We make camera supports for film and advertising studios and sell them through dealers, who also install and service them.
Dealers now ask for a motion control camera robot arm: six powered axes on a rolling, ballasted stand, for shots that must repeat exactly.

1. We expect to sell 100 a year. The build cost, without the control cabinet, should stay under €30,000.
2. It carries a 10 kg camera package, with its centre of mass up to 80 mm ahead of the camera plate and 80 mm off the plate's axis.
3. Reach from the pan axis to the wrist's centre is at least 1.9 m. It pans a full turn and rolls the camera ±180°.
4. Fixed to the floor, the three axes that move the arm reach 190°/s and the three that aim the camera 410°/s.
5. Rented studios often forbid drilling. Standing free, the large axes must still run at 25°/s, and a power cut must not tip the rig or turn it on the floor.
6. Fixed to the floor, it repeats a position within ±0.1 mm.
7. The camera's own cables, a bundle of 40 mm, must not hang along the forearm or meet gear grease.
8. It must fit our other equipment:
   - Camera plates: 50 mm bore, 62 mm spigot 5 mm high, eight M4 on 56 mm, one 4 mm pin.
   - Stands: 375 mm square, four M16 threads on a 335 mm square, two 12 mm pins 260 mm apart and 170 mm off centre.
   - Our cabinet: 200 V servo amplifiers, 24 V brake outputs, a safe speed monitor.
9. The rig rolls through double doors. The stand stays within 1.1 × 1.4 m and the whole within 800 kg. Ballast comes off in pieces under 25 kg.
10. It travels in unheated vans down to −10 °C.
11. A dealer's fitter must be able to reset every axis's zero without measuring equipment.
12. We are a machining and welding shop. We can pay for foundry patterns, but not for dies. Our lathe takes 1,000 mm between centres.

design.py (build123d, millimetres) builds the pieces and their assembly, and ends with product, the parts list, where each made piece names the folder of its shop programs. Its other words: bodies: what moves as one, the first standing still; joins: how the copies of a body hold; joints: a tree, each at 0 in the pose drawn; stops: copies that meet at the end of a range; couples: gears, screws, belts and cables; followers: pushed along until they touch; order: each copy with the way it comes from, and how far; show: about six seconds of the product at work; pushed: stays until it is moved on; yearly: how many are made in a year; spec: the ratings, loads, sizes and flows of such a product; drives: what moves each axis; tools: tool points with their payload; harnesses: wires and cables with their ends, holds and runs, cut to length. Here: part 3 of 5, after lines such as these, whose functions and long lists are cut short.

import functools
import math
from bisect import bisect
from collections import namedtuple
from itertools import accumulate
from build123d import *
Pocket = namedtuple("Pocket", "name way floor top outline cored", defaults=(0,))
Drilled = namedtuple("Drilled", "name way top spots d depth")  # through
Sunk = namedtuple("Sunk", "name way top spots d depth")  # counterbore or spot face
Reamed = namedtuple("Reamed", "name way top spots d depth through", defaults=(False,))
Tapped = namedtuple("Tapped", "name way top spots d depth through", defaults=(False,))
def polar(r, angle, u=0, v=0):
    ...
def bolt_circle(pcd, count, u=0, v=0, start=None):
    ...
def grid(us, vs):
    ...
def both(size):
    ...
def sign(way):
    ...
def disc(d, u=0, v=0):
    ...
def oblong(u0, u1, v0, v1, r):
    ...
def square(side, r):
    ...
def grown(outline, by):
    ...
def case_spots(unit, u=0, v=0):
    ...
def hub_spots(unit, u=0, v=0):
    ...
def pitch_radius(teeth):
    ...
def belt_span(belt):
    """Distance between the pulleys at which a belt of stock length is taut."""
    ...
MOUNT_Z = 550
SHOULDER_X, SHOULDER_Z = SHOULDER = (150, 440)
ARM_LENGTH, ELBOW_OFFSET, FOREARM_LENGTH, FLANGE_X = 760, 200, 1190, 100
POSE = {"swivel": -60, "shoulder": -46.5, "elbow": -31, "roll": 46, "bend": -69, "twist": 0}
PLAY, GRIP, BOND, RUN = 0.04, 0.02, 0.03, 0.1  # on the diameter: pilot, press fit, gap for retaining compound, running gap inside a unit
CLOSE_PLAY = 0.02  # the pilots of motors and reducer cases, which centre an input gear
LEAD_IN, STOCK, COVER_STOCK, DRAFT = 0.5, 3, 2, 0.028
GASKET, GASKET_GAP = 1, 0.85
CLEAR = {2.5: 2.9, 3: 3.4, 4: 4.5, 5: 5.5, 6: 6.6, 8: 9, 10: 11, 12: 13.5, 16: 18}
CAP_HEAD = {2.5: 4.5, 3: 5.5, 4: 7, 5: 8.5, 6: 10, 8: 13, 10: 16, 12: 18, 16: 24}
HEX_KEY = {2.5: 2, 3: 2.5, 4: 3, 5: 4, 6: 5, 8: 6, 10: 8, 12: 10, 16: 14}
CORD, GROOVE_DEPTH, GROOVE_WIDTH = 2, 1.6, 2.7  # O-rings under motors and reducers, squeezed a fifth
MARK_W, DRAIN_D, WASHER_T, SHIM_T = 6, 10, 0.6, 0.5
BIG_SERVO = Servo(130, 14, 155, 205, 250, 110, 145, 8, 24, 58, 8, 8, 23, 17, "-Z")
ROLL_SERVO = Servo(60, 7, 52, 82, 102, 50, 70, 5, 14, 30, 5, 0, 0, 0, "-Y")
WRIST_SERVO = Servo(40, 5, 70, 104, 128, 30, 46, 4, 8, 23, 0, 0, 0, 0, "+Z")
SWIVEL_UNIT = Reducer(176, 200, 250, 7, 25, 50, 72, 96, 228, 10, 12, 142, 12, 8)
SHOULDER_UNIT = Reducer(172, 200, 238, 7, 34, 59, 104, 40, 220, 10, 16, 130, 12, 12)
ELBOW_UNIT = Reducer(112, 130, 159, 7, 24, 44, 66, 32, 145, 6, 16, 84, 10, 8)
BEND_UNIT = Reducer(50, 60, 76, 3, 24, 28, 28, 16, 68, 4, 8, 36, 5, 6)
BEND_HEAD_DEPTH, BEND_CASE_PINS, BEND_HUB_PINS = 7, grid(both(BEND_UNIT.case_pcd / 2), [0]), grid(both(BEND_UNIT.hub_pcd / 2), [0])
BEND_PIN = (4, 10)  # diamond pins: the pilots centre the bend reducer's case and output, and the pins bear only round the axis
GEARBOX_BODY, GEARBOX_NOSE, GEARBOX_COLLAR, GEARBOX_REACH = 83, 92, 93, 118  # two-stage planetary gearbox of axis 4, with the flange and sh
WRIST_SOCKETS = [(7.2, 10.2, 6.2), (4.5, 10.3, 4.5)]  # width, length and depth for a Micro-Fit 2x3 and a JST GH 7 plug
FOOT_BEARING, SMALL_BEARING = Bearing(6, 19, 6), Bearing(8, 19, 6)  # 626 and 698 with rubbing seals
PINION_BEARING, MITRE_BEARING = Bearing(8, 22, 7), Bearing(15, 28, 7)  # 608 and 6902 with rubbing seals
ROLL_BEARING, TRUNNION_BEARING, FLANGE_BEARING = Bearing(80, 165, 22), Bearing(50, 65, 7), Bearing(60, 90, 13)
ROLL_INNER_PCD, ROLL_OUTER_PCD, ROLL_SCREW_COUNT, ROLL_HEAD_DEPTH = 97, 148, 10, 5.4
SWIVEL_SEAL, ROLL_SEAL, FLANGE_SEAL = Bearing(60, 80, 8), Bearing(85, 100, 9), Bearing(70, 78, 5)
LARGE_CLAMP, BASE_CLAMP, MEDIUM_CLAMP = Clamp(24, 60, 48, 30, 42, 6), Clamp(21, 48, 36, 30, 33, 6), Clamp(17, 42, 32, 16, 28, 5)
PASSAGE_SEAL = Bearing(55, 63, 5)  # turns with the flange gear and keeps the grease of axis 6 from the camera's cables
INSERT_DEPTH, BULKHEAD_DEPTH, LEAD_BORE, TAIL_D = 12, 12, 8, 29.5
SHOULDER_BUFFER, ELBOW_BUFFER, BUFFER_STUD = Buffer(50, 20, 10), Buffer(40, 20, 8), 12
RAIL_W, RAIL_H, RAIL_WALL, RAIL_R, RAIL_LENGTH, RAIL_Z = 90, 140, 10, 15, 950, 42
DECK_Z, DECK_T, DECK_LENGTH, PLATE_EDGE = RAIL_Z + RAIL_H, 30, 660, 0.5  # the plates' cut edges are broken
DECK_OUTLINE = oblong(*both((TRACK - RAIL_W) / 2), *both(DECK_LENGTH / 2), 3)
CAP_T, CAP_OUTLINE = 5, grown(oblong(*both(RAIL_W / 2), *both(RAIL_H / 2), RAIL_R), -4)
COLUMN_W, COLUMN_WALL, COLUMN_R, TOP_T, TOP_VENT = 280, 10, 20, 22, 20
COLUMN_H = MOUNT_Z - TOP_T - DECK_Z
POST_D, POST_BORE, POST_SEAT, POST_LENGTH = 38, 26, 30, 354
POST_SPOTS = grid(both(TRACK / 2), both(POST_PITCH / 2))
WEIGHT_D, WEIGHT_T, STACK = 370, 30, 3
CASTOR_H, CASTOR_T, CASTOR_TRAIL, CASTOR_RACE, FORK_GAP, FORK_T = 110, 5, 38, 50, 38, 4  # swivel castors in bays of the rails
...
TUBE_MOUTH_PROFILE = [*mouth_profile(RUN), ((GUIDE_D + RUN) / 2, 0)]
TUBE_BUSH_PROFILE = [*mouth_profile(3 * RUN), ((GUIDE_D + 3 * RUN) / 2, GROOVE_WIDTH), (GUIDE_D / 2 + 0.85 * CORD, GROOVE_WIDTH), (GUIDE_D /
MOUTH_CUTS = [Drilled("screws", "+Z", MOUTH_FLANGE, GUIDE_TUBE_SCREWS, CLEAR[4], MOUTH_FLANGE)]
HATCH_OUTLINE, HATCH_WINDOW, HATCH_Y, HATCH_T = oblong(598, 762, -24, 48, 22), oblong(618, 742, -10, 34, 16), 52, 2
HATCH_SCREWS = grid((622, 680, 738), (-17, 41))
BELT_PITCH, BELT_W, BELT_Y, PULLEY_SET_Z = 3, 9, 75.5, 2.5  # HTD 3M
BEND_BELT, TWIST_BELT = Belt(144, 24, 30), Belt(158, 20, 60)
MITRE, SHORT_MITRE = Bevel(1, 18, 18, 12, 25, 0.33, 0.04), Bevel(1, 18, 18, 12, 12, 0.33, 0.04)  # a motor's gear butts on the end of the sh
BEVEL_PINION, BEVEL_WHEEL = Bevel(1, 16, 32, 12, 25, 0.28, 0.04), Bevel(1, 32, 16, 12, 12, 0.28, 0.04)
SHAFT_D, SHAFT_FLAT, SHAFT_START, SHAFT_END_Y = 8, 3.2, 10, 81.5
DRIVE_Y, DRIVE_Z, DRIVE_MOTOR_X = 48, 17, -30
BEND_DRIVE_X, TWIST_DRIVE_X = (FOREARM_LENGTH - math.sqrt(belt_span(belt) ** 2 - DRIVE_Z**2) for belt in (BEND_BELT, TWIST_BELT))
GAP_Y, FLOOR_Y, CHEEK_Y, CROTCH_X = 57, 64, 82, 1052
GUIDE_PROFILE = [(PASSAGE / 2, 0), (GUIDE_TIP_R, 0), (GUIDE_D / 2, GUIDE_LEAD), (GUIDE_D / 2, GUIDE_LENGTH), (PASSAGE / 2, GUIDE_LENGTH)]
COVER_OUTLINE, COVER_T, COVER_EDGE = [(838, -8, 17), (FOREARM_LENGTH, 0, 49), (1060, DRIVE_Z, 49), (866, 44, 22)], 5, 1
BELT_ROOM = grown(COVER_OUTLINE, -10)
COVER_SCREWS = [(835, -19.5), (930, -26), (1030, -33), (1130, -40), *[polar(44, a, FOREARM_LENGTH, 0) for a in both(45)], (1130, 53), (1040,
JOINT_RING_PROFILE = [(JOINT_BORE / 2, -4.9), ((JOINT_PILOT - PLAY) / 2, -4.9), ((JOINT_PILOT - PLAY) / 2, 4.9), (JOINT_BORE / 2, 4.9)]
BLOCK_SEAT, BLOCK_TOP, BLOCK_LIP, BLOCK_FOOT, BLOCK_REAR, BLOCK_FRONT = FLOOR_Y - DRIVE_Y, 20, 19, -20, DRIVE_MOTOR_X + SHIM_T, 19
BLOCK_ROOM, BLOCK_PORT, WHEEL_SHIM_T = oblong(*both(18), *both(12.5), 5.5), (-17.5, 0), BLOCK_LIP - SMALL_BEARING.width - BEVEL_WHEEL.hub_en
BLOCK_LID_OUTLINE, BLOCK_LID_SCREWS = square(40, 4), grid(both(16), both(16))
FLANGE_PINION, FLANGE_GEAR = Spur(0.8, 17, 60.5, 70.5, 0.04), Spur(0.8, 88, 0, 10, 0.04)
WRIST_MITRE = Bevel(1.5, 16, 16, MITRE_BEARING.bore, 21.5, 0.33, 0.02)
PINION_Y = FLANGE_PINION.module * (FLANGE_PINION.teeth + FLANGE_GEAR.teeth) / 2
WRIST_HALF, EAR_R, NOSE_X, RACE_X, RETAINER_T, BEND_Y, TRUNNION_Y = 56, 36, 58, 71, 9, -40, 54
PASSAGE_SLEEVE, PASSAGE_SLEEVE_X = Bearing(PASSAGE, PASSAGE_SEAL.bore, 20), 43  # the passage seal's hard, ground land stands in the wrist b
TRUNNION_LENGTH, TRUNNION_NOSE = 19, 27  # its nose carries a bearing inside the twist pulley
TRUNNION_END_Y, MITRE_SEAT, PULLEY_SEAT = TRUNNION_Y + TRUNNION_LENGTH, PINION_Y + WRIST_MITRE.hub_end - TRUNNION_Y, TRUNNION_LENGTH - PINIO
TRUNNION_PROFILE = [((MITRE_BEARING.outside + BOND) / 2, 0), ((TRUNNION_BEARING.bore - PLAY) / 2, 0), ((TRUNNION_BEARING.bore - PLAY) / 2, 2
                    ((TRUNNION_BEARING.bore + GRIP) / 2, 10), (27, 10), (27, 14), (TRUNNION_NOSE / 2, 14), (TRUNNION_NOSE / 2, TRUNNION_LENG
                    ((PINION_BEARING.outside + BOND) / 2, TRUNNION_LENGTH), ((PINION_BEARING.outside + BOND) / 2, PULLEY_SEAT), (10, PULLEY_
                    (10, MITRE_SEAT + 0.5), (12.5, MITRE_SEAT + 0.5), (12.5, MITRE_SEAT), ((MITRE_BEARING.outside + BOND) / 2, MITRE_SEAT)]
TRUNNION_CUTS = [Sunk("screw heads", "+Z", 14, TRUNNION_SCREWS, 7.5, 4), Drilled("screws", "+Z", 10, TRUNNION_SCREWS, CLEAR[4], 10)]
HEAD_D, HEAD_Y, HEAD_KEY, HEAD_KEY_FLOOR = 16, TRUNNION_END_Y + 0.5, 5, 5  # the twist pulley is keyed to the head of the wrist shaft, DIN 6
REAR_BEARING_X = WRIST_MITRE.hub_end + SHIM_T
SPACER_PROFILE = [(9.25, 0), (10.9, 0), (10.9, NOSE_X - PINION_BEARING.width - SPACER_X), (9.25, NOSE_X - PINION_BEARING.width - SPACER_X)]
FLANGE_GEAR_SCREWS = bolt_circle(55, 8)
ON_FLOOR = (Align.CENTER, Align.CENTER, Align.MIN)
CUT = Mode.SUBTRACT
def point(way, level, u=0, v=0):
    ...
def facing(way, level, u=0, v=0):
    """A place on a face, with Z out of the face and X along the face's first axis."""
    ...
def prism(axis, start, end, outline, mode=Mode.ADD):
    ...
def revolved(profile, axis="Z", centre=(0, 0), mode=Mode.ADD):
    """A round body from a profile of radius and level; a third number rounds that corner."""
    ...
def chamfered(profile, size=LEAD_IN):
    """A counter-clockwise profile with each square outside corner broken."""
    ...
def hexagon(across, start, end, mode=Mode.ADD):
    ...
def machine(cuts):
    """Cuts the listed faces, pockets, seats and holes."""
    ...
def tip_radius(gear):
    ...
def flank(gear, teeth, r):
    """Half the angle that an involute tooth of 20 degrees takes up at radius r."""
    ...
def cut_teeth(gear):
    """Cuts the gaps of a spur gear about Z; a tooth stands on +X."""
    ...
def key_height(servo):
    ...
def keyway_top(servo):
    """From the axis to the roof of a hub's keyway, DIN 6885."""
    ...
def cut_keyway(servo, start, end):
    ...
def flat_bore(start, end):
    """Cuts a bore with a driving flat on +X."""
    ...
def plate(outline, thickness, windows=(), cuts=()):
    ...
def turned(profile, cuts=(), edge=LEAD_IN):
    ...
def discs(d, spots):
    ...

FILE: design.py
# ---------------------------------------------------------------- Dolly


def make_rail():
    outline = oblong(*both(RAIL_W / 2), 0, RAIL_H, RAIL_R)
    with BuildPart() as rail:
        prism("Y", *both(RAIL_LENGTH / 2), outline)
        prism("Y", *both(RAIL_LENGTH / 2), grown(outline, -RAIL_WALL), CUT)
        machine(RAIL_CUTS)
    return rail.part


def make_rail_cap():
    return plate(CAP_OUTLINE, CAP_T)

def make_castor_pad():
    return plate(PAD_OUTLINE, PAD_T, cuts=PAD_CUTS)


def make_deck():
    with BuildPart() as deck:
        prism("Z", 0, DECK_T, DECK_OUTLINE)
        chamfer(deck.faces().filter_by(Plane.XY).edges(), PLATE_EDGE)
    return deck.part


def make_column():
    outline = square(COLUMN_W, COLUMN_R)
    return plate(outline, COLUMN_H, [grown(outline, -COLUMN_WALL)])


def make_top_plate():
    with BuildPart() as top:
        add(plate(BASE_OUTLINE, TOP_T, [disc(TOP_VENT)], TOP_CUTS))
        chamfer(top.faces().sort_by(Axis.Z)[0].outer_wire().edges(), PLATE_EDGE)
    return top.part


def make_post():
    return turned(POST_PROFILE, [POST_SCREW_HOLE])


def make_weight_plate():
    r, bore = WEIGHT_D / 2, POST_D / 2 + 0.5
    half = [(bore, 0), (45, 0, 2), (50, 4), (r - 35, 4), (r - 30, 0, 2), (r, 0, 7)]
    with BuildPart() as weight:
        revolved(half + [(radius, WEIGHT_T - z, *rounding) for radius, z, *rounding in half[::-1]])
    return weight.part


def make_post_cap():
    return turned(POST_CAP_PROFILE, edge=1)


def make_jack_nut():
    return turned(JACK_NUT_PROFILE)


def make_jack_foot():
    with BuildPart() as foot:
        add(turned(FOOT_PROFILE, [*FOOT_LANDS, FOOT_PIN_HOLE, FOOT_SOCKET]))
        revolved([(0, FOOT_H - FOOT_SEAT / 2), (FOOT_SEAT / 2, FOOT_H), (0, FOOT_H)], mode=CUT)
    return foot.part


def make_anchor_sleeve():
    return turned(SLEEVE_PROFILE)


def make_anchor_foot():
    relief_d, relief_w = ANCHOR_RELIEF
    with BuildPart() as foot:
        add(turned(ANCHOR_FOOT_PROFILE, ANCHOR_FOOT_CUTS))
        revolved([corner[:2] for corner in oblong(relief_d / 2, ANCHOR_THREAD, ANCHOR_FOOT_T, ANCHOR_FOOT_T + relief_w, 0)], mode=CUT)
    return foot.part


def make_foot_sole():
    return plate(SOLE_OUTLINE, SOLE_T)


def make_jack_screw():
    with BuildPart() as screw:
        revolved(JACK_PROFILE)
        machine(JACK_CUTS)
    return screw.part


def ridge(r, z, size):
    """A row of balls or rollers, drawn as one ridge on the inner member"""
    return [(r, z - size), (r + size, z), (r, z + size)]


def make_castor_plate():
    """The face that is screwed to the dolly lies on Z = 0."""
    with BuildPart() as top:
        prism("Z", -CASTOR_T, 0, CASTOR_OUTLINE)
        revolved([(0, -14), (CASTOR_RACE / 2, -14), *ridge(CASTOR_RACE / 2, -10, 2.5), (CASTOR_RACE / 2, -CASTOR_T), (0, -CASTOR_T)])
        machine([Drilled("screws", "+Z", 0, CASTOR_SCREWS, CLEAR[8], CASTOR_T)])
    return top.part


def make_castor_fork():
    race, axle = (CASTOR_RACE + RUN) / 2, (CASTOR_TRAIL, WHEEL_D / 2 - CASTOR_H)
    with BuildPart() as fork:
        revolved([(0, -19), (35, -19), (35, -6, 2), (race, -6), *ridge(race, -10, 2.5)[::-1], (race, -14 - RUN), (0, -14 - RUN)])
        for side in both(1):
            prism("X", side * FORK_GAP / 2, side * (FORK_GAP / 2 + FORK_T), [(*axle, 13), (26, -17, 0), (-26, -17, 0)])
        prism("X", *both(FORK_GAP / 2), disc(AXLE_D, *axle))
    return fork.part


def make_wheel():
    hub = FORK_GAP / 2 - RUN
    half = [((AXLE_D + RUN) / 2, hub), (17, hub), (19, 6), (28, 6), (30, WHEEL_W / 2), (WHEEL_D / 2, WHEEL_W / 2, 4)]
    with BuildPart() as wheel:
        revolved(half + [(r, -z, *rounding) for r, z, *rounding in half[::-1]])
    return wheel.part


# ---------------------------------------------------------------- Sheet, gaskets and small turned pieces


def inlet_screws(inlet):
    u, v, length = inlet
    return grid((u - 16, u + 16), (v - length / 2 - 11.5, v + length / 2 + 11.5))  # 32 x 103 for size 16B, 32 x 83 for 10B


def inlet_window(inlet):
    u, v, length = inlet
    return oblong(u - 17.5, u + 17.5, v - length / 2, v + length / 2, 2)


INLET_SCREWS = inlet_screws(POWER_INLET) + inlet_screws(SIGNAL_INLET)
PANEL_WINDOWS = [inlet_window(POWER_INLET), inlet_window(SIGNAL_INLET), LID_WINDOW, disc(USER_HOLE + 0.4, *USER_INLET), disc(AIR_HOLE + 0.4, *AIR_INLET), *discs(CLEAR[5], PANEL_SCREWS)]
PANEL_CUTS = [Tapped("connector and lid screws", "+Z", PANEL_T, INLET_SCREWS + LID_SCREWS, 4, PANEL_T, True)]
LID_WINDOWS = discs(CLEAR[4], LID_SCREWS) + discs(CLEAR[3], BOARD_POSTS)
HATCH_WINDOWS = discs(CLEAR[4], HATCH_SCREWS)
PANEL_GASKET_WINDOWS = [PANEL_WINDOW, *discs(CLEAR[5], PANEL_SCREWS)]
HATCH_GASKET_WINDOWS = [HATCH_WINDOW, *HATCH_WINDOWS]
YOKE_GASKET_WINDOWS = [BELT_ROOM, *discs(CLEAR[3], COVER_SCREWS)]
BLOCK_LID_WINDOWS, ACCESS_WINDOWS = discs(CLEAR[3], BLOCK_LID_SCREWS), discs(CLEAR[4], ACCESS_SCREWS)
BLOCK_GASKET_WINDOWS, ACCESS_GASKET_WINDOWS = [BLOCK_ROOM, *BLOCK_LID_WINDOWS], [ACCESS_WINDOW, *ACCESS_WINDOWS]
JUNCTION_GASKET_WINDOWS = [JUNCTION_ROOM, *discs(CLEAR[5], JUNCTION_SCREWS)]
HOOD_GASKET_OUTLINE, HOOD_GASKET_WINDOWS = oblong(-133, 161, 135, 284, 13), [oblong(-127, 155, 141, 278, 38), *discs(CLEAR[5], HOOD_SCREWS)]
OUTLET_WINDOWS = [disc(USER_HOLE + 0.4, *USER_OUTLET), disc(AIR_HOLE + 0.4, *AIR_OUTLET), *discs(CLEAR[5], OUTLET_POSTS)]
SHIM_OUTLINE, SHIM_WINDOWS = square(WRIST_SERVO.frame, 3), [disc(WRIST_SERVO.pilot + 0.3), *discs(CLEAR[4], bolt_circle(WRIST_SERVO.pcd, 4))]
DOG_COVER_CUTS = [Drilled("screws", "+Z", DOG_COVER_T, DOG_SCREWS, CLEAR[10], DOG_COVER_T), Drilled("zero pin", "+Z", DOG_COVER_T, [SWIVEL_ZERO], CLEAR[8], DOG_COVER_T)]
PLUG_PLATE_WINDOWS = [*[oblong(u - 3.7, u + 3.7, v - 9.7, v + 9.7, 0.3) for u, v in INLINE_PLUGS], *discs(CLEAR[5], PLUG_PLATE_SCREWS)]  # for Micro-Fit 2x6 and Nano-Fit 2x7


def make_connector_panel():
    return plate(PANEL_OUTLINE, PANEL_T, PANEL_WINDOWS, PANEL_CUTS)


def make_battery_lid():
    return plate(LID_OUTLINE, LID_T, LID_WINDOWS)


def make_battery_board():
    return plate(oblong(*both(BOARD_W / 2), *both(BOARD_H / 2), 0), BOARD_T, discs(3.2, BOARD_HOLES) + discs(2.6, HOLDER_HOLES))


def make_forearm_hatch():
    return plate(HATCH_OUTLINE, HATCH_T, HATCH_WINDOWS)


def make_panel_gasket():
    return plate(PANEL_OUTLINE, GASKET, PANEL_GASKET_WINDOWS)


def make_hatch_gasket():
    return plate(HATCH_OUTLINE, GASKET, HATCH_GASKET_WINDOWS)


def make_yoke_gasket():
    return plate(COVER_OUTLINE, GASKET, YOKE_GASKET_WINDOWS)


def make_block_lid():
    return plate(BLOCK_LID_OUTLINE, LID_T, BLOCK_LID_WINDOWS)


def make_block_gasket():
    return plate(BLOCK_LID_OUTLINE, GASKET, BLOCK_GASKET_WINDOWS)


def make_motor_shim():
    return plate(SHIM_OUTLINE, SHIM_T, SHIM_WINDOWS)


def make_access_lid():
    return plate(ACCESS_OUTLINE, LID_T, ACCESS_WINDOWS)


def make_access_gasket():
    return plate(ACCESS_OUTLINE, GASKET, ACCESS_GASKET_WINDOWS)


def make_junction_gasket():
    return plate(JUNCTION_OUTLINE, GASKET, JUNCTION_GASKET_WINDOWS)


def make_hood_gasket():
    return plate(HOOD_GASKET_OUTLINE, GASKET, HOOD_GASKET_WINDOWS)


def make_outlet_plate():
    return plate(OUTLET_OUTLINE, OUTLET_T, OUTLET_WINDOWS)


def make_outlet_gasket():
    return plate(FOAM_OUTLINE, FOAM_T, OUTLET_WAYS)


def make_plug_plate():
    return plate(PLUG_PLATE_OUTLINE, LID_T, PLUG_PLATE_WINDOWS)


def make_stop_dog():
    with BuildPart() as dog:
        prism("Z", 0, DOG_H, DOG_OUTLINE)
        prism("Z", DOG_H, DOG_TOP, DOG_NOSE)
        machine(DOG_CUTS)
    return dog.part


def make_dog_cover():
    return plate(TROUGH, DOG_COVER_T, [DOG_SLOT], DOG_COVER_CUTS)


def make_crush_cup():
    return turned(CUP_PROFILE)


def make_cable_tube():
    return turned(CABLE_TUBE_PROFILE, BARB_GROOVES)


def make_tube_liner():
    return turned(TUBE_LINER_PROFILE, LINER_SLITS)


def make_guide_tube():
    with BuildPart() as tube:
        revolved(GUIDE_PROFILE)
    return tube.part


def make_tube_mouth():
    return turned(TUBE_MOUTH_PROFILE, MOUTH_CUTS)


def make_tube_bush():
    return turned(TUBE_BUSH_PROFILE, MOUTH_CUTS)


def make_joint_ring():
    return turned(JOINT_RING_PROFILE)


def make_trunnion():
    return turned(TRUNNION_PROFILE, TRUNNION_CUTS, 0.3)


def make_bearing_spacer():
    return turned(SPACER_PROFILE, edge=0.3)


# ---------------------------------------------------------------- Gears and shafts


def pinion_profile(gear, servo, hub, length):
    return [(servo.shaft / 2, 0), (tip_radius(gear), 0), (tip_radius(gear), gear.end), (hub / 2, gear.end), (hub / 2, length), (servo.shaft / 2, length)]


def wheel_profile(gear, unit, bore):
    return [(unit.bore / 2, 0), (tip_radius(gear), 0), (tip_radius(gear), gear.end), (bore / 2, gear.end), (bore / 2, WHEEL_RECESS), (unit.bore / 2, WHEEL_RECESS)]


def wheel_cuts(gear, spots, screw):
    return [Sunk("screw heads", "+Z", gear.end, spots, CAP_HEAD[screw] + 0.5, screw), Drilled("screws", "+Z", gear.end - screw, spots, CLEAR[screw], gear.end - screw - WHEEL_RECESS)]


def shaft_profile(start, end, d=SHAFT_D):
    return [(0, start), (d / 2 + GRIP / 5, start), (d / 2 + GRIP / 5, end), (0, end)]


def flat(start, end):
    return Pocket("driving flat", "+X", SHAFT_FLAT, SHAFT_D / 2 + 0.5, oblong(-9, 9, start, end, 3.5))


SWIVEL_PINION_PROFILE = pinion_profile(SWIVEL_PINION, BIG_SERVO, SWIVEL_PINION_HUB, SWIVEL_PINION_LENGTH)
SWIVEL_PINION_CUTS = [Tapped("set screw", "+X", SWIVEL_PINION_HUB / 2, [(0, SWIVEL_SET_Z)], 5, 10, True)]
ROLL_PINION_PROFILE = pinion_profile(ROLL_PINION, ROLL_SERVO, ROLL_PINION_HUB, ROLL_PINION_LENGTH)
ROLL_PINION_CUTS = [Tapped("set screw", "+X", ROLL_PINION_HUB / 2, [(0, ROLL_SET_Z)], 4, 9, True)]
SWIVEL_WHEEL_PROFILE, SWIVEL_WHEEL_CUTS = wheel_profile(SWIVEL_WHEEL, SWIVEL_UNIT, SWIVEL_BORE), wheel_cuts(SWIVEL_WHEEL, SWIVEL_WHEEL_SCREWS, 6)
ROLL_WHEEL_FACE = ROLL_SEAT_X - ROLL_WHEEL_X  # the neck is a hard, ground seal land with a 15 degree lead-in, to DIN 3760
ROLL_WHEEL_PROFILE = [(ROLL_BORE / 2 + 2, 0), (ROLL_SEAL.bore / 2 - 1.2, 0), (ROLL_SEAL.bore / 2, 4.5), (ROLL_SEAL.bore / 2, ROLL_WHEEL.start), (tip_radius(ROLL_WHEEL), ROLL_WHEEL.start),
                      (tip_radius(ROLL_WHEEL), ROLL_WHEEL.end), (56, ROLL_WHEEL.end), (56, ROLL_WHEEL_FACE), (ROLL_SPIGOT_R, ROLL_WHEEL_FACE), (ROLL_SPIGOT_R, ROLL_WHEEL_FACE + 4),
                      (ROLL_BORE / 2, ROLL_WHEEL_FACE + 4), (ROLL_BORE / 2, 5)]
ROLL_WHEEL_CUTS = [Sunk("screw heads", "-Z", ROLL_WHEEL.start, ROLL_INNER_SCREWS, 9, ROLL_WHEEL_FACE - ROLL_SCREW_GRIP - ROLL_WHEEL.start),
                   Drilled("screws", "-Z", ROLL_WHEEL_FACE - ROLL_SCREW_GRIP, ROLL_INNER_SCREWS, CLEAR[5], ROLL_SCREW_GRIP)]
GEAR_COLLAR_D, GEAR_COLLAR, GEAR_HEAD_ROOM, GEAR_WEB = 67, 2.5, 61, 2.8  # the passage seal sits in the gear's back, over the heads of its screws
GEAR_SEAL_Z, GEAR_PILOT_Z = PASSAGE_SEAL.width - GEAR_COLLAR, FLANGE_GEAR.end - WHEEL_RECESS
GEAR_WEB_Z = GEAR_PILOT_Z - GEAR_WEB
FLANGE_GEAR_PROFILE = [(PASSAGE_SEAL.outside / 2, -GEAR_COLLAR), (GEAR_COLLAR_D / 2, -GEAR_COLLAR), (GEAR_COLLAR_D / 2, 0), (tip_radius(FLANGE_GEAR), 0), (tip_radius(FLANGE_GEAR), FLANGE_GEAR.end),
                       (FLANGE_BEARING.bore / 2, FLANGE_GEAR.end), (FLANGE_BEARING.bore / 2, GEAR_PILOT_Z), (PASSAGE / 2, GEAR_PILOT_Z), (PASSAGE / 2, GEAR_WEB_Z),
                       (GEAR_HEAD_ROOM / 2 - LEAD_IN, GEAR_WEB_Z), (GEAR_HEAD_ROOM / 2, GEAR_WEB_Z - LEAD_IN), (GEAR_HEAD_ROOM / 2, GEAR_SEAL_Z), (PASSAGE_SEAL.outside / 2, GEAR_SEAL_Z)]
FLANGE_GEAR_CUTS = [Drilled("screws", "-Z", GEAR_WEB_Z, FLANGE_GEAR_SCREWS, CLEAR[2.5], GEAR_WEB)]
CROSS_SHAFT_PROFILE = shaft_profile(BLOCK_FOOT, BLOCK_FOOT + FOOT_BEARING.width, FOOT_BEARING.bore)[:3] + shaft_profile(BLOCK_FOOT + FOOT_BEARING.width, SHAFT_END_Y - DRIVE_Y)[1:]
CROSS_SHAFT_CUTS = [flat(BLOCK_FOOT - 4, BEVEL_WHEEL.hub_end + 0.5), flat(BLOCK_LIP - 0.3, 45)]
HEAD_START, HEAD_END = HEAD_Y - PINION_Y, SHAFT_END_Y - PINION_Y
WRIST_SHAFT_PROFILE = [*shaft_profile(SHAFT_START, TRUNNION_END_Y - PINION_Y)[:3], (5.5, TRUNNION_END_Y - PINION_Y), (5.5, HEAD_START), ((HEAD_D - BOND) / 2, HEAD_START),
                       ((HEAD_D - BOND) / 2, HEAD_END), (0, HEAD_END)]
WRIST_SHAFT_CUTS = [flat(0, WRIST_MITRE.hub_end + 0.5), Pocket("keyway", "+X", HEAD_KEY_FLOOR, HEAD_D / 2, [(0, z, HEAD_KEY / 2) for z in (HEAD_START - 1, HEAD_END + 3)])]
PINION_SHAFT_PROFILE = [*shaft_profile(SHAFT_START, NOSE_X)[:3], (5.5, NOSE_X), (5.5, FLANGE_PINION.start), (tip_radius(FLANGE_PINION), FLANGE_PINION.start),
                        (tip_radius(FLANGE_PINION), FLANGE_PINION.end), (0, FLANGE_PINION.end)]
PINION_SHAFT_CUTS = [flat(0, REAR_BEARING_X)]


def spur_gear(gear, profile, cuts, keyed_for=None):
    with BuildPart() as piece:
        revolved(chamfered(profile, 0.3))
        cut_teeth(gear)
        if keyed_for:
            cut_keyway(keyed_for, 0, profile[-1][1])
        machine(cuts)
    return piece.part


def make_swivel_pinion():
    return spur_gear(SWIVEL_PINION, SWIVEL_PINION_PROFILE, SWIVEL_PINION_CUTS, BIG_SERVO)


def make_swivel_wheel():
    return spur_gear(SWIVEL_WHEEL, SWIVEL_WHEEL_PROFILE, SWIVEL_WHEEL_CUTS)


def make_roll_pinion():
    return spur_gear(ROLL_PINION, ROLL_PINION_PROFILE, ROLL_PINION_CUTS, ROLL_SERVO)


def make_roll_wheel():
    return spur_gear(ROLL_WHEEL, ROLL_WHEEL_PROFILE, ROLL_WHEEL_CUTS)


def make_flange_gear():
    return spur_gear(FLANGE_GEAR, FLANGE_GEAR_PROFILE, FLANGE_GEAR_CUTS)


def make_pinion_shaft():
    return spur_gear(FLANGE_PINION, PINION_SHAFT_PROFILE, PINION_SHAFT_CUTS)


def make_cross_shaft():
    return turned(CROSS_SHAFT_PROFILE, CROSS_SHAFT_CUTS, 0.3)


def make_wrist_shaft():
    return turned(WRIST_SHAFT_PROFILE, WRIST_SHAFT_CUTS, 0.3)


@functools.cache
def make_bevel_gear(gear):
    """The apex lies at the origin and the hub toward +Z; a tooth stands on +X."""
    m, cone = gear.module, math.atan2(gear.teeth, gear.mate)
    heel, virtual, toe = m * math.hypot(gear.teeth, gear.mate) / 2, gear.teeth / math.cos(cone), 1 - gear.face

    def on_back_cone(height, across=0):
        return Vector(heel * math.sin(cone) + height * math.cos(cone), across, heel * math.cos(cone) - height * math.sin(cone))

    tip, root, pitch = on_back_cone(m), on_back_cone(-1.5 * m), m * virtual / 2
    side = [polar(pitch + k * m, 180 / virtual - flank(gear, virtual, pitch + k * m)) for k in (-1.2, -0.5, 0, 0.55, 1.15)]
    gap = [on_back_cone(x - pitch, y).rotate(Axis.Z, 180 / gear.teeth) for x, y in side + [(x, -y) for x, y in side[::-1]]]
    hub, back = gear.hub / 2, round(root.Z + 0.6)
    with BuildPart() as bevel:
        revolved([(0, root.Z * toe), (root.X * toe, root.Z * toe), (tip.X * toe, tip.Z * toe), (tip.X, tip.Z), (root.X, root.Z), (root.X, back),
                  (hub, back), (hub, gear.hub_end), (0, gear.hub_end)])
        with PolarLocations(0, gear.teeth):
            add(Solid.make_loft([Wire.make_polygon([corner * size for corner in gap]) for size in (toe - 0.1, 1.1)], True), mode=CUT)
        flat_bore(0, gear.hub_end)
    return bevel.part


def make_pulley(teeth, flanged=True, hub_y=DRIVE_Y + BLOCK_LIP):
    """HTD 3M; the belt's middle lies on Z = 0 and a groove on +X. Without its outer flange, the belt slides on."""
    r, half, foot, keyed = pitch_radius(teeth) - 0.38, BELT_W / 2 + 0.6, hub_y - BELT_Y, hub_y == HEAD_Y
    rim, hub = r + 2 if flanged else r - 1.5, TRUNNION_NOSE / 2 + 1 if keyed else 5.5
    with BuildPart() as pulley:
        revolved([(0, foot), (hub, foot), (hub, -half - 1), (r + 2, -half - 1), (r + 2, -half), (r, -half), (r, half), (rim, half), (rim, half + 1), (0, half + 1)])
        with PolarLocations(r - 0.2, teeth):
            Cylinder(1.08, 2 * half, mode=CUT)
        if keyed:
            prism("Z", foot, half + 1, disc(HEAD_D), CUT)
            prism("Z", foot, half + 1, oblong(0, HEAD_KEY_FLOOR + HEAD_KEY + 0.3, *both(HEAD_KEY / 2), 0), CUT)
        else:
            flat_bore(foot, half + 1)
        machine([Drilled("set screw", "+X", r, [(0, PULLEY_SET_Z)], 4, r)])
    return pulley.part


def make_pulley_key():
    return plate(oblong(HEAD_KEY_FLOOR, HEAD_KEY_FLOOR + HEAD_KEY, *both(HEAD_KEY / 2), 0), HEAD_END - HEAD_START)


def make_belt(belt):
    """The driving pulley turns about Z, the driven one lies along +X."""
    r1, r2, span = pitch_radius(belt.driver), pitch_radius(belt.driven), belt_span(belt)
    wrap, length = math.acos((r2 - r1) / span), belt.teeth * BELT_PITCH
    straight = span * math.sin(wrap)

    def along(s, height):
        side, s = (1, s % length) if s % length < length / 2 else (-1, -s % length)
        run = min(max(s - r1 * wrap, 0), straight)
        angle = min(s / r1, wrap) + max(s - r1 * wrap - straight, 0) / r2
        if run < straight:
            return -(r1 + height) * math.cos(angle) + run * math.sin(angle), side * ((r1 + height) * math.sin(angle) + run * math.cos(angle))
        return span - (r2 + height) * math.cos(angle), side * (r2 + height) * math.sin(angle)

    with BuildPart() as loop:
        prism("Z", *both(BELT_W / 2), [(0, 0, r1 + 0.8), (span, 0, r2 + 0.8)])
        teeth = [along(k * BELT_PITCH + s, height) for k in range(belt.teeth) for s, height in ((-1.05, -0.38), (-0.5, -1.5), (0.5, -1.5), (1.05, -0.38))]
        extrude(Face(Wire.make_polygon([(x, y, -BELT_W) for x, y in teeth])), 2 * BELT_W, dir=(0, 0, 1), mode=CUT)
    return loop.part


# ---------------------------------------------------------------- Servo motors: flange on Z = 0, shaft toward -Z, sockets on +X


def octagon(servo, inset=0):
    side, corner = servo.frame / 2 - inset - 2, servo.pcd / 2 - CAP_HEAD[servo.screw] / 2 - 3 - inset
    edge = corner * math.sqrt(2) - side
    return [(u, v, 2) for u, v in ((side, edge), (edge, side), (-edge, side), (-side, edge), (-side, -edge), (-edge, -side), (edge, -side), (side, -edge))]

def socket_mouths(servo):
    """Places of the power and the encoder socket, with Z the way that the plug leaves."""
    way, r, levels = servo.outlet, servo.frame / 2, ((servo.stator + servo.brake) / 2, (servo.brake + servo.length) / 2)
    spots = {"-Z": [(r + 17, -17, levels[0] - 14), (r + 17, 17, levels[1] - 14)], "+Y": [(r + 16, 11, levels[0]), (r + 34, 11, levels[1])],
             "-Y": [(r + 6, -8, levels[0]), (r + 6, -8, levels[1])], "+Z": [(x, 6, servo.length) for x in both(8)]}[way]
    return [Pos(spot) * facing(way, 0) for spot in spots]


def add_socket(servo, mouth, thread):
    if servo.outlet == "+Z":
        return
    half = thread / 2 + 2.5 if thread else 8
    x, y, z = (mouth * Pos(0, 0, -half)).position
    prism("X", servo.frame / 4 + 2, x + min(half, 12), oblong(y - half, y + half, z - half, z + half, 2))
    if thread:
        with Locations(mouth):
            Cylinder(thread / 2, 10, align=ON_FLOOR)


@functools.cache
def make_stator(servo):
    with BuildPart() as stator:
        prism("Z", 0, servo.flange, square(servo.frame, servo.frame / 12))
        prism("Z", servo.flange, servo.stator, octagon(servo))
        prism("Z", -max(servo.flange * 0.4, 2.5), 0, disc(servo.pilot - CLOSE_PLAY))
        chamfer(stator.faces().sort_by(Axis.Z)[0].edges(), LEAD_IN)
        if servo.socket:  # cooling grooves
            with Locations([Rot(0, 0, turn) * Pos(servo.frame / 2, k * servo.frame / 10, (servo.flange + servo.stator) / 2) for turn in (0, 90, 180, 270) for k in (-1, 0, 1)]):
                Box(5, servo.frame / 22, servo.stator - 3 * servo.flange, mode=CUT)
        prism("Z", 2 * servo.flange, servo.stator - servo.flange, disc(servo.frame / 2 + 1), CUT)
        prism("Z", -servo.flange, servo.stator, disc(servo.shaft + RUN), CUT)
        machine([Drilled("screws", "-Z", 0, bolt_circle(servo.pcd, 4), CLEAR[servo.screw], servo.flange)])
    return stator.part


@functools.cache
def make_brake(servo):
    with BuildPart() as brake:
        prism("Z", servo.stator, servo.brake, octagon(servo, servo.frame / 80))
        add_socket(servo, socket_mouths(servo)[0], servo.socket)
        prism("Z", servo.stator, servo.stator + 8, disc(servo.frame / 2 + 2), CUT)
        prism("Z", servo.stator, servo.brake, disc(servo.shaft + 1), CUT)
    return brake.part


@functools.cache
def make_encoder(servo):
    with BuildPart() as encoder:
        prism("Z", servo.brake, servo.length, disc(servo.frame * 0.75) if servo.socket else octagon(servo, 1))
        fillet(encoder.faces().sort_by(Axis.Z)[-1].edges(), servo.frame / 16 if servo.socket else 1)
        add_socket(servo, socket_mouths(servo)[1], servo.signal)
        prism("Z", servo.brake, servo.brake + 14, disc(servo.frame / 2), CUT)
        if servo is WRIST_SERVO:
            for mouth, size in zip(socket_mouths(servo), WRIST_SOCKETS):
                with Locations(mouth * Rot(180, 0, 0)):
                    Box(*size, align=ON_FLOOR, mode=CUT)
    return encoder.part


def key_outline(servo):
    r, length = servo.key / 2, {5: 20, 6: 28, 8: 40}[servo.key]
    return [(0, 2 + r - servo.reach, r), (0, 2 + length - r - servo.reach, r)]


@functools.cache
def make_rotor(servo):
    r, core = servo.shaft / 2, servo.frame / 4
    collars = ((core, 2 * servo.flange + 1, servo.stator - servo.flange - 1), (core, servo.stator + 2, servo.stator + 7), (core - 3, servo.brake + 8, servo.brake + 10))
    with BuildPart() as rotor:  # magnets, brake disc and code disc on one shaft
        revolved([(0, -servo.reach), (r - LEAD_IN, -servo.reach), (r, LEAD_IN - servo.reach),
                  *[corner for radius, low, high in collars for corner in ((r, low), (radius, low), (radius, high), (r, high))], (0, servo.brake + 10)])
        if servo.key:
            prism("X", keyway_top(servo) - 0.3 - key_height(servo), r, key_outline(servo), CUT)
        else:
            prism("X", SHAFT_FLAT, r, oblong(-r, r, -servo.reach, -servo.flange, 0), CUT)
        if servo.tap:
            machine([Tapped("end screw", "-Z", -servo.reach, [(0, 0)], servo.tap, 2.5 * servo.tap)])
    return rotor.part


def make_key(servo):
    top = keyway_top(servo) - 0.3
    with BuildPart() as key:
        prism("X", top - key_height(servo), top, key_outline(servo))
    return key.part


def plug_length(thread):
    return 2 * thread + 10


def make_plug(thread):
    r, length = thread / 2, plug_length(thread)
    return turned([(r, 1), (r + 2.3, 1), (r + 2.3, 18), (r + 0.5, 18), (r + 0.5, length - 14), (r - 2, length - 10), (r - 2, length), (0, length), (0, 10), (r, 10)])


def make_o_ring(bore):
    with BuildPart() as ring:
        Torus((bore + CORD) / 2, CORD / 2)
    return ring.part


# ---------------------------------------------------------------- Reducers: output face on Z = 0, motor toward +Z


def main_bearings(unit, r):
    size = (unit.body - unit.hub) / 5
    return ridge(r, unit.inset + 2 * size, size) + ridge(r, unit.length - 2 * size, size)


def make_reducer_case(unit):
    bore, body = (unit.hub - PLAY + RUN) / 2, (unit.body - CLOSE_PLAY) / 2
    profile = [(bore, unit.inset), (body, unit.inset), (body, unit.front), (unit.flange / 2, unit.front), (unit.flange / 2, unit.back)]
    profile += [(body, unit.back), (body, unit.length)] * (unit.length > unit.back) + [(bore, unit.length), *main_bearings(unit, bore)[::-1]]
    pins = [Reamed("pins", "+Z", unit.back, BEND_CASE_PINS, 4, unit.back - unit.front, True)] * (unit is BEND_UNIT)
    return turned(profile, [Drilled("screws", "+Z", unit.back, case_spots(unit), CLEAR[unit.case_screw], unit.back - unit.front), *pins])


def make_reducer_output(unit):
    r, bore = (unit.hub - PLAY) / 2, (unit.bore + RUN) / 2
    if unit is BEND_UNIT:
        cuts = [Sunk("heads", "+Z", unit.length, hub_spots(unit), 9, BEND_HEAD_DEPTH), Drilled("screws", "+Z", unit.length, hub_spots(unit), CLEAR[unit.hub_screw], unit.length),
                Reamed("pins", "-Z", 0, BEND_HUB_PINS, 4, 6)]
    else:
        cuts = [Tapped("screws", "-Z", 0, hub_spots(unit), unit.hub_screw, 2.2 * unit.hub_screw)]
    input_bearing = [] if unit in (SHOULDER_UNIT, ELBOW_UNIT) else ridge(bore, unit.length / 2, 2)[::-1]
    return turned([(bore, 0), (r, 0), *main_bearings(unit, r), (r, unit.length), (bore, unit.length), *input_bearing], cuts)


SWIVEL_SLEEVE_END = SWIVEL_GEAR_Z + WHEEL_RECESS - SWIVEL_Z
SHOULDER_GEAR_SCREW, ELBOW_GEAR_SCREW = 70, 90


def make_input_sleeve(unit, bore, end, spots, screw):
    r = (unit.bore - PLAY) / 2
    return turned([(bore / 2, 8), (r, 8), *ridge(r, unit.length / 2, 2), (r, end), (bore / 2, end)], [Tapped("wheel screws", "+Z", end, spots, screw, 13)])


def input_gear_tip(servo, screw_length):
    return 2 * servo.tap - servo.reach - screw_length


def make_input_gear(unit, servo, screw_length):
    """Keyed to the motor's shaft, in the motor's coordinates; its teeth are left out"""
    tip, hole, stem, sleeve = input_gear_tip(servo, screw_length), CLEAR[servo.tap] / 2, servo.shaft / 2, unit.bore / 2 - 0.5
    with BuildPart() as gear:
        revolved(chamfered([(hole, tip), (stem, tip), (stem, tip + 36), (sleeve, tip + 42), (sleeve, -servo.reach / 5), (stem, -servo.reach / 5), (stem, -servo.reach), (hole, -servo.reach)]))
        cut_keyway(servo, -servo.reach, 0)
    return gear.part


def make_bend_input():
    r, end = BEND_UNIT.bore / 2, SHAFT_END_Y + BEND_Y
    profile = [(0, 4), (r, 4), *ridge(r, BEND_UNIT.length / 2, 2), (r, BEND_UNIT.length), (SHAFT_D / 2, BEND_UNIT.length), (SHAFT_D / 2, end), (0, end)]
    return turned(profile, [flat(BEND_UNIT.length, end + 5)], 0.3)


def make_gearbox_case():
    """The planetary gearbox of axis 4, in its motor's coordinates; its teeth are left out"""
    servo, gap = ROLL_SERVO, RUN / 2
    with BuildPart() as case:
        prism("Z", -GEARBOX_BODY, 0, square(servo.frame, servo.frame / 12))
        prism("Z", -GEARBOX_NOSE, -GEARBOX_BODY, disc(servo.pilot - PLAY))
        chamfer(case.faces().sort_by(Axis.Z)[0].edges(), LEAD_IN)
        revolved([(0, -GEARBOX_NOSE), (8.5 + gap, -GEARBOX_NOSE), (8.5 + gap, -86), (18 + gap, -86), *ridge(18 + gap, -76, 2), (18 + gap, -33), (12 + gap, -33),
                  *ridge(12 + gap, -18, 2), (12 + gap, -3.5), (servo.pilot / 2, -3.5), (servo.pilot / 2, 0), (0, 0)], mode=CUT)
        machine([Drilled("screws", "+Z", 0, bolt_circle(servo.pcd, 4), CLEAR[servo.screw], GEARBOX_BODY)])
    return case.part


def make_gearbox_input():
    with BuildPart() as sleeve:
        revolved([(0, -33), (12, -33), *ridge(12, -18, 2), (12, -4), (ROLL_SERVO.shaft / 2, -4), (ROLL_SERVO.shaft / 2, -31), (0, -31)])
        cut_keyway(ROLL_SERVO, -31, -4)
    return sleeve.part


def make_gearbox_output():
    r, slot = ROLL_SERVO.shaft / 2, [(u, v + ROLL_SERVO.reach - GEARBOX_REACH, end) for u, v, end in key_outline(ROLL_SERVO)]
    with BuildPart() as shaft:
        revolved(chamfered([(0, -GEARBOX_REACH), (r, -GEARBOX_REACH), (r, -GEARBOX_COLLAR), (8.5, -GEARBOX_COLLAR), (8.5, -85), (18, -85), *ridge(18, -76, 2), (18, -34), (0, -34)]))
        prism("X", keyway_top(ROLL_SERVO) - 0.3 - key_height(ROLL_SERVO), r, slot, CUT)
    return shaft.part


# ---------------------------------------------------------------- Bearings, seals, fittings and fasteners


@functools.cache
def make_ring(bearing, outer):
    """The outer ring of a small ball bearing includes its seals, which lie a little below the faces."""
    bore, outside, width = bearing.bore / 2, bearing.outside / 2, bearing.width
    small = bearing.bore <= MITRE_BEARING.bore
    r = bore + (outside - bore) * (0.32 if small else 0.45) + outer * (0.2 if small else RUN / 2)
    race = [(r, 0), *([] if small else ridge(r, width / 2, width / 4)), (r, width)]
    if small and outer:
        race = [(outside - 1.6, 0), (outside - 1.6, 0.2), (r, 0.2), (r, width - 0.2), (outside - 1.6, width - 0.2), (outside - 1.6, width)]
    with BuildPart() as ring:
        revolved([(outside - 0.3, 0), (outside, 0.3), (outside, width - 0.3), (outside - 0.3, width), *race[::-1]] if outer else [(bore, 0), *race, (bore, width)])
    return ring.part


def make_roll_ring(outer):
    top = ROLL_BEARING.width
    with BuildPart() as ring:
        add(make_ring(ROLL_BEARING, outer))
        machine([Sunk("heads", "+Z", top, ROLL_OUTER_SCREWS, 9.5, ROLL_HEAD_DEPTH), Drilled("screws", "+Z", top, ROLL_OUTER_SCREWS, CLEAR[5], top)] if outer
                else [Tapped("screws", "+Z", top, ROLL_INNER_SCREWS, 5, top, True)])
    return ring.part


def make_washer(bore, outside, thickness):
    return plate(disc(outside), thickness, [disc(bore + RUN)])


def make_seal(seal):
    lip, outside = seal.bore / 2 - 0.02, seal.outside / 2
    with BuildPart() as ring:
        revolved([(lip, 1), (lip + 1.2, 1), (lip + 1.6, seal.width - 1.5), (outside - 1.2, seal.width - 1.5), (outside - 1.2, 0), (outside, 0), (outside, seal.width), (lip + 0.5, seal.width), (lip, 2)])
    return ring.part


def make_passage_sleeve():
    """A needle bearing's inner ring, with a lead-in at each end."""
    bore, land, length = PASSAGE_SLEEVE.bore / 2, PASSAGE_SLEEVE.outside / 2, PASSAGE_SLEEVE.width
    return turned([(bore, 0), (land - 0.4, 0), (land, 1.5), (land, length - 1.5), (land - 0.4, length), (bore, length)])


def make_clamp(clamp):
    """The cable runs along X. The two halves of the clamp are drawn as one block"""
    with BuildPart() as block:
        prism("Z", 0, clamp.height, oblong(*both(clamp.length / 2), *both(clamp.width / 2), 4))
        prism("X", *both(clamp.length), disc(clamp.bore, 0, clamp.height / 2), CUT)
        machine([Drilled("screws", "-Z", 0, clamp_spots(clamp, 0, 0, 0), CLEAR[clamp.screw], clamp.height)])
    return block.part


def make_buffer(buffer, stud_length=BUFFER_STUD):
    r, stud = buffer.d / 2, buffer.stud / 2
    return turned([(0, -stud_length), (stud, -stud_length), (stud, 0), (r, 0), (r, buffer.height), (0, buffer.height)], edge=1)


def make_lead_grommet():
    with BuildPart() as grommet:
        prism("X", 0, GROMMET_T, GROMMET_OUTLINE)
        prism("Z", *both(GROMMET_T), disc(LEAD_BORE, GROMMET_T / 2, 0), CUT)
    return grommet.part


def make_lead_clip():
    """A P-clip; its screw stands at the origin and the cable runs along X."""
    r, offset = LEAD_BORE / 2 + CLIP_T, CLIP_SCREW[1] - LEAD_Y
    with BuildPart() as clip:
        prism("Z", 0, CLIP_T, [(0, 0, CLIP_W / 2), *[(x, offset, 0) for x in both(CLIP_W / 2)]])
        prism("X", *both(CLIP_W / 2), disc(2 * r, offset, r))
        prism("X", *both(CLIP_W), disc(LEAD_BORE, offset, r), CUT)
        machine([Drilled("screw", "-Z", 0, [(0, 0)], CLEAR[5], CLIP_T)])
    return clip.part


def make_grease_nipple():
    with BuildPart() as nipple:
        revolved([(0, -5.5), (3, -5.5), (3, 3), (2, 5), (2, 6.5), (3.25, 8), (2.2, 10.5), (0, 10.5)])
        hexagon(7, 0, 3)
    return nipple.part


def make_inlet_housing(inlet):
    length = inlet[2]
    window = inlet_window((0, 0, length))
    with BuildPart() as housing:
        prism("Z", 0, 5, oblong(-21.5, 21.5, *both(length / 2 + 16.5), 4))
        prism("Z", 5, 28, grown(window, 3))
        prism("X", -24, 24, disc(8, 0, 16))  # pins of the locking lever
        prism("Z", 0, 28, window, CUT)
        machine([Drilled("screws", "-Z", 0, inlet_screws((0, 0, length)), CLEAR[4], 5)])
    return housing.part


def make_inlet_insert(inlet):
    window = inlet_window((0, 0, inlet[2]))
    with BuildPart() as insert:
        prism("Z", -INSERT_DEPTH, 1, grown(window, -1))
        prism("Z", 1, 26, window)
        prism("Z", 14, 26, grown(window, -1.5), CUT)
    return insert.part


def make_bulkhead(hole, bore):
    """A round connector, air coupling or conduit fitting; the wall's outer face lies on Z = 0."""
    with BuildPart() as fitting:
        revolved(chamfered([(bore / 2, -BULKHEAD_DEPTH), (hole / 2, -BULKHEAD_DEPTH), (hole / 2, 5), (hole / 2 + 2, 7), (hole / 2 + 2, 20), (bore / 2, 20)]))
        hexagon(hole + 5, 0, 4)
        if bore:
            prism("Z", 0, 4, disc(bore), CUT)
    return fitting.part


def make_conduit_fitting():
    with BuildPart() as fitting:
        add(make_bulkhead(SPOUT_BORE, SPOUT_BORE - 6))
        prism("Z", 1, 20, disc(TAIL_D), CUT)
    return fitting.part


def make_nut(d, across, height):
    with BuildPart() as nut:
        hexagon(across, 0, height)
        prism("Z", 0, height, disc(d), CUT)
    return nut.part


def make_ring_nut():
    with BuildPart() as nut:
        add(plate(disc(RING_NUT_D), RING_NUT_H, [disc(ANCHOR_THREAD)]))
        with PolarLocations(RING_NUT_D / 2, 4):
            Box(4, 5, RING_NUT_H, align=ON_FLOOR, mode=CUT)
    return nut.part


def make_standoff(d, across, length, stud):
    with BuildPart() as standoff:
        hexagon(across, 0, length)
        prism("Z", length - min(length, 3 * d), length, disc(d), CUT)
        if stud:
            prism("Z", -stud, 0, disc(d))
    return standoff.part


def make_dowel(d, length):
    return turned([(0, 0), (0.4 * d, 0), (d / 2, d / 10), (d / 2, length - d / 10), (0.4 * d, length), (0, length)])


def make_diamond_pin(d, length, oversize):
    """Its lower half is pressed in. The upper half bears only across the line to the round pin or pilot, which runs along X."""
    with BuildPart() as pin:
        prism("Z", 0, length / 2, square(2 * d, 0))
        prism("Z", length / 2, length, [(0.35 * d, 0, 0), (0, 0.7 * d, 0), (-0.35 * d, 0, 0), (0, -0.7 * d, 0)])
        shank, head = (d + oversize) / 2, (d - oversize / 2) / 2
        revolved(chamfered([(0, 0), (shank, 0), (shank, length / 2), (head, length / 2), (head, length), (0, length)], d / 12), mode=Mode.INTERSECT)
    return pin.part


@functools.cache
def make_screw(standard, d, length):
    tip = min(0.12 * d, 0.6)
    r, height = {"ISO4762": (CAP_HEAD[d] / 2, d), "ISO7380": (0.95 * d, 0.55 * d), "ISO4026": (d / 2, 0)}[standard]
    head = {"ISO4762": [(r, 0), (r, 0.9 * height), (r - 0.09 * d, height)], "ISO7380": [(r, 0), (r, 0.15 * height), (0.91 * r, 0.4 * height), (0.41 * r, height)], "ISO4026": []}[standard]
    with BuildPart() as screw:
        revolved([(0, -length), (d / 2 - tip, -length), (d / 2, tip - length), (d / 2, 0), *head, (0, height)])
        hexagon(HEX_KEY[d] if standard == "ISO4762" else d / 2, height - 0.55 * (height or d), height, CUT)
    return screw.part


# ---------------------------------------------------------------- Where the links stand

FLOOR = Location()
BASE = Pos(0, 0, MOUNT_Z) * Rot(0, 0, -90)
TURRET = BASE * Rot(0, 0, POSE["swivel"])
ARM = TURRET * Pos(SHOULDER_X, 0, SHOULDER_Z) * Rot(0, POSE["shoulder"], 0)
ELBOW = ARM * Pos(0, 0, ARM_LENGTH) * Rot(0, -POSE["elbow"], 0)
FOREARM = ELBOW * Pos(0, 0, ELBOW_OFFSET) * Rot(POSE["roll"], 0, 0)
WRIST = FOREARM * Pos(FOREARM_LENGTH, 0, 0) * Rot(0, -POSE["bend"], 0)


def spun(angle):
    return Rot(0, 0, angle)


def raised(height):
    return Pos(0, 0, height)


def where(place, *spot):
    return tuple((place * Pos(*spot)).position) if spot else tuple(place.position)


def toward(place, way="+Z"):
    return tuple((place * Pos(point(way, sign(way)))).position - place.position)


def on_face(link, way, level, spots):
    return [link * facing(way, level, *spot) for spot in spots]


def meshed(angle, teeth, mate):
    """The angle of a gear whose mate stands at this angle; both count from the line between the two."""
    return (180 - angle * teeth) / mate


def flange_angle(pinion_angle):
    return math.remainder(meshed(pinion_angle - 180, FLANGE_PINION.teeth, FLANGE_GEAR.teeth), 360 / FLANGE_GEAR.teeth)


def angle_in(place, frame):
    x, y, _ = toward(frame.inverse() * place, "+X")
    return math.degrees(math.atan2(y, x))


WristDrive = namedtuple("WristDrive", "block motor rotor pinion shaft belt driven")


def wrist_drive(way, x, belt, wheel):
    block = FOREARM * facing(way, sign(way) * DRIVE_Y, x, DRIVE_Z)
    slope = sign(way) * math.degrees(math.atan2(DRIVE_Z, FOREARM_LENGTH - x))
    pinion = block * facing("-X", 0) * spun(meshed(slope - 180, wheel.teeth, wheel.mate) - 90)
    loop = block * spun(slope) * raised(BELT_Y - DRIVE_Y)
    return WristDrive(block, block * facing("-X", DRIVE_MOTOR_X), pinion * raised(-DRIVE_MOTOR_X), pinion, block * spun(slope), loop,
                      loop * Pos(belt_span(belt), 0, 0) * spun(belt.teeth % 2 * 180 / belt.driven))


CASTORS = on_face(FLOOR, "+Z", CASTOR_Z, CASTOR_SPOTS)
AXLES = [castor * facing("+X", 0, CASTOR_TRAIL, WHEEL_D / 2 - CASTOR_H) for castor in CASTORS]
HOOD, JUNCTION = ELBOW * Pos(-GASKET_GAP, 0, 0), ELBOW * Pos(0, -GASKET_GAP, 0)
PANEL_X = BOX_X - GASKET_GAP - PANEL_T
INLETS = [BASE * facing("-X", PANEL_X, u, v) for u, v, _ in (POWER_INLET, SIGNAL_INLET)]
USER_SOCKETS = [BASE * facing("-X", PANEL_X, *USER_INLET), ELBOW * facing("-X", OUTLET_X, *USER_OUTLET)]
AIR_COUPLINGS = [BASE * facing("-X", PANEL_X, *AIR_INLET), ELBOW * facing("-X", OUTLET_X, *AIR_OUTLET)]
LEAD_GROMMET, LEAD_CLIP = ELBOW * Pos(REAR_X, LEAD_Y, GROMMET_Z), HOOD * facing("-Z", CLIP_Z, *CLIP_SCREW)
CONDUIT_FITTING = JUNCTION * Rot(0, SPOUT_ANGLE, 0) * facing("-Z", SPOUT_Z, SPOUT_X, SPOUT_Y)
EARTHS = [BASE * facing("-X", BASE_EARTH_X - WASHER_T, *BASE_EARTH) * spun(180), ELBOW * facing("-X", REAR_X - WASHER_T, *HOOD_EARTH)]
DOG = BASE * Pos(DOG_X, 0, DOG_Z)
CRUSH_CUPS = [DOG * facing(seat.way, seat.floor, 0, CUP_Z) for seat in DOG_CUTS]
BASE_PINS_AT = on_face(BASE, "+Z", -BASE_PIN[1] / 2, BASE_PINS)
SWIVEL_REDUCER = TURRET * raised(SWIVEL_Z)
SWIVEL_SERVO = TURRET * Pos(*SWIVEL_MOTOR, SWIVEL_MOTOR_Z) * spun(SWIVEL_MOTOR_ANGLE)
SWIVEL_ROTOR = SWIVEL_SERVO * spun(180)
SWIVEL_PINION_AT = SWIVEL_ROTOR * raised(SWIVEL_GEAR_Z - 1 - SWIVEL_MOTOR_Z)
SWIVEL_INPUT = SWIVEL_REDUCER * spun(SWIVEL_MOTOR_ANGLE + meshed(0, SWIVEL_PINION.teeth, SWIVEL_WHEEL.teeth))
SWIVEL_WHEEL_AT = SWIVEL_INPUT * raised(SWIVEL_SLEEVE_END - WHEEL_RECESS)
SHOULDER_REDUCER = TURRET * facing("+Y", SHOULDER_Y, *SHOULDER)
SHOULDER_SERVO = TURRET * facing("+Y", SHOULDER_MOTOR_Y, *SHOULDER) * spun(135)
ELBOW_REDUCER = ELBOW * facing("+Y", ELBOW_Y)
ELBOW_SERVO_AT = ELBOW * facing("+Y", ELBOW_MOTOR_Y) * spun(180)
ROLL_WHEEL_AT, ROLL_RING_AT = FOREARM * facing("+X", ROLL_WHEEL_X), ELBOW * facing("+X", ROLL_SEAT_X, 0, ELBOW_OFFSET)
ROLL_SERVO_AT = ELBOW * facing("-X", GEARBOX_X - GEARBOX_BODY, *ROLL_MOTOR) * spun(-90)
ROLL_OUTPUT = ROLL_SERVO_AT * spun(-90 - meshed(POSE["roll"], ROLL_WHEEL.teeth, ROLL_PINION.teeth))
ROLL_PINION_AT = ROLL_OUTPUT * raised(-GEARBOX_COLLAR - ROLL_PINION_LENGTH)
TUBE_MOUTH, TUBE_BUSH = FOREARM * facing("+X", CROTCH_X), HOOD * facing("-X", BUSH_X, 0, ELBOW_OFFSET)
ROLL_FLANGE = FOREARM * facing("+X", ROLL_X)
BEND, TWIST = wrist_drive("-Y", BEND_DRIVE_X, BEND_BELT, SHORT_MITRE), wrist_drive("+Y", TWIST_DRIVE_X, TWIST_BELT, BEVEL_WHEEL)
BEND_REDUCER = FOREARM * facing("-Y", BEND_Y, FOREARM_LENGTH, 0)
BEND_PINS_AT = on_face(WRIST, "-Y", BEND_Y + BEND_PIN[1] / 2, BEND_HUB_PINS) + on_face(BEND_REDUCER, "+Z", BEND_UNIT.back - BEND_PIN[1], BEND_CASE_PINS)
BEND_INPUT = BEND.driven * raised(-BEND_Y - BELT_Y)
TRUNNION = WRIST * facing("+Y", TRUNNION_Y)
WRIST_SHAFT = TWIST.driven * raised(PINION_Y - BELT_Y)
# Of the mitres' teeth, that pair is put together which brings the flange nearest to its zero.
PINION_ANGLE = min((meshed(angle_in(WRIST_SHAFT, TRUNNION) + 360 * k / WRIST_MITRE.teeth, WRIST_MITRE.teeth, WRIST_MITRE.mate) for k in range(WRIST_MITRE.teeth)),
                   key=lambda angle: abs(flange_angle(angle)))
PINION_SHAFT = WRIST * facing("+X", 0, PINION_Y, 0) * spun(PINION_ANGLE)
FLANGE = WRIST * facing("+X", FLANGE_X) * spun(flange_angle(PINION_ANGLE))
FLANGE_GEAR_AT = FLANGE * raised(RACE_X - FLANGE_GEAR.end - FLANGE_X)
FOOT_BEARINGS = [drive.shaft * raised(BLOCK_FOOT) for drive in (BEND, TWIST)]
SMALL_BEARINGS = [drive.shaft * raised(BLOCK_LIP - SMALL_BEARING.width) for drive in (BEND, TWIST)]
PINION_BEARINGS = [PINION_SHAFT * raised(REAR_BEARING_X), PINION_SHAFT * raised(NOSE_X - PINION_BEARING.width), TRUNNION * raised(PULLEY_SEAT)]
MITRE_BEARING_AT = TRUNNION * raised(MITRE_SEAT - MITRE_BEARING.width)
BLOCK_LID_X = BLOCK_FRONT + GASKET_GAP
PULLEY_SET_SCREWS = [pulley * facing("+X", tip + 4, 0, PULLEY_SET_Z) for pulley, tip in (
    (BEND.belt, SHAFT_FLAT), (BEND.driven, SHAFT_FLAT), (TWIST.belt, SHAFT_FLAT), (TWIST.driven, HEAD_KEY_FLOOR + HEAD_KEY))]
GUARD_Y = ARM_PAD_Y - GUARD_GAP - GUARD_T
BASE_CLAMP_AT = BASE * facing("-X", BASE_CLAMP_X, 0, BASE_CLAMP_Z)
TURRET_CLAMP_AT, RISER_CLAMP_AT, LEAD_CLAMP_AT = (TURRET * Pos(u, v, CLAMP_LAND_Z) * spun(heading) for u, v, heading in (TURRET_CLAMP, RISER_CLAMP, MOTOR_CLAMP))
CONDUIT_CLAMPS = [TURRET_CLAMP_AT] + [ARM * facing("-Y", ARM_PAD_Y, 0, z) * spun(90) for z in ARM_CLAMPS]
HOOD_CLAMP_AT = ELBOW * facing("-X", REAR_X, *HOOD_CLAMP)
JUNCTION_CLAMP_AT = ELBOW * facing("-Y", JUNCTION_Y, *JUNCTION_CLAMP[:2]) * spun(JUNCTION_CLAMP[2])


def under(face, way="+Z", level=0):
    """Where an O-ring lies in its groove under a face."""
    return face * facing(way, level) * raised(-GROOVE_DEPTH / 2)


def lock_nuts(on_panel, on_plate):
    return [on_panel * facing("-Z", -PANEL_T), on_plate * facing("-Z", -OUTLET_T)]


def clamp_screws(clamp, *places):
    return [seat for place in places for seat in on_face(place, "+Z", clamp.height, clamp_spots(clamp, 0, 0, 0))]


def motor_screws(servo, place):
    return on_face(place, "+Z", servo.flange, bolt_circle(servo.pcd, 4))


CAP, BUTTON, GRUB = "ISO4762", "ISO7380", "ISO4026"
Screws = namedtuple("Screws", "body standard d length seats")
SCREWS = {  # fitted with medium threadlocker, which also seals the grease plugs; those on serrated washers stay dry
    "Castor screw": Screws("stand", CAP, 8, 16, [seat for castor in CASTORS for seat in on_face(castor, "-Z", -CASTOR_T, CASTOR_SCREWS)]),
    "Post cap screw": Screws("stand", GRUB, 6, 6, [Pos(x, y, RAIL_Z) * facing("+Y", POST_PLUG + 6, *POST_SCREW_HOLE.spots[0]) for x, y in POST_SPOTS]),
    "Swivel drain plug": Screws("stand", GRUB, DRAIN_D, 10, on_face(BASE, "+Y", BASE_DRAIN_Y - 1, [(0, BASE_DRAIN_Z)])),
    "Base bolt": Screws("stand", CAP, 16, 50, on_face(BASE, "+Z", BASE_T + BASE_WASHER_T, BASE_BOLTS)),
    "Carrier screw": Screws("stand", CAP, 12, 45, on_face(BASE, "-Z", BASE_WEB_Z, hub_spots(SWIVEL_UNIT))),
    "Base clamp screw": Screws("stand", CAP, 6, 50, clamp_screws(BASE_CLAMP, BASE_CLAMP_AT)),
    "Base earth screw": Screws("stand", BUTTON, 5, 10, [EARTHS[0] * raised(RING_TERMINAL_T)]),
    "Dog screw": Screws("stand", BUTTON, 10, 30, on_face(BASE, "+Z", TROUGH_TOP + DOG_COVER_T, DOG_SCREWS)),
    "Panel screw": Screws("stand", BUTTON, 5, 16, on_face(BASE, "-X", PANEL_X - WASHER_T, PANEL_SCREWS)),
    "Inlet screw": Screws("stand", BUTTON, 4, 10, on_face(BASE, "-X", PANEL_X - 5, INLET_SCREWS)),
    "Lid screw": Screws("stand", BUTTON, 4, 6, on_face(BASE, "-X", PANEL_X - LID_T, LID_SCREWS)),
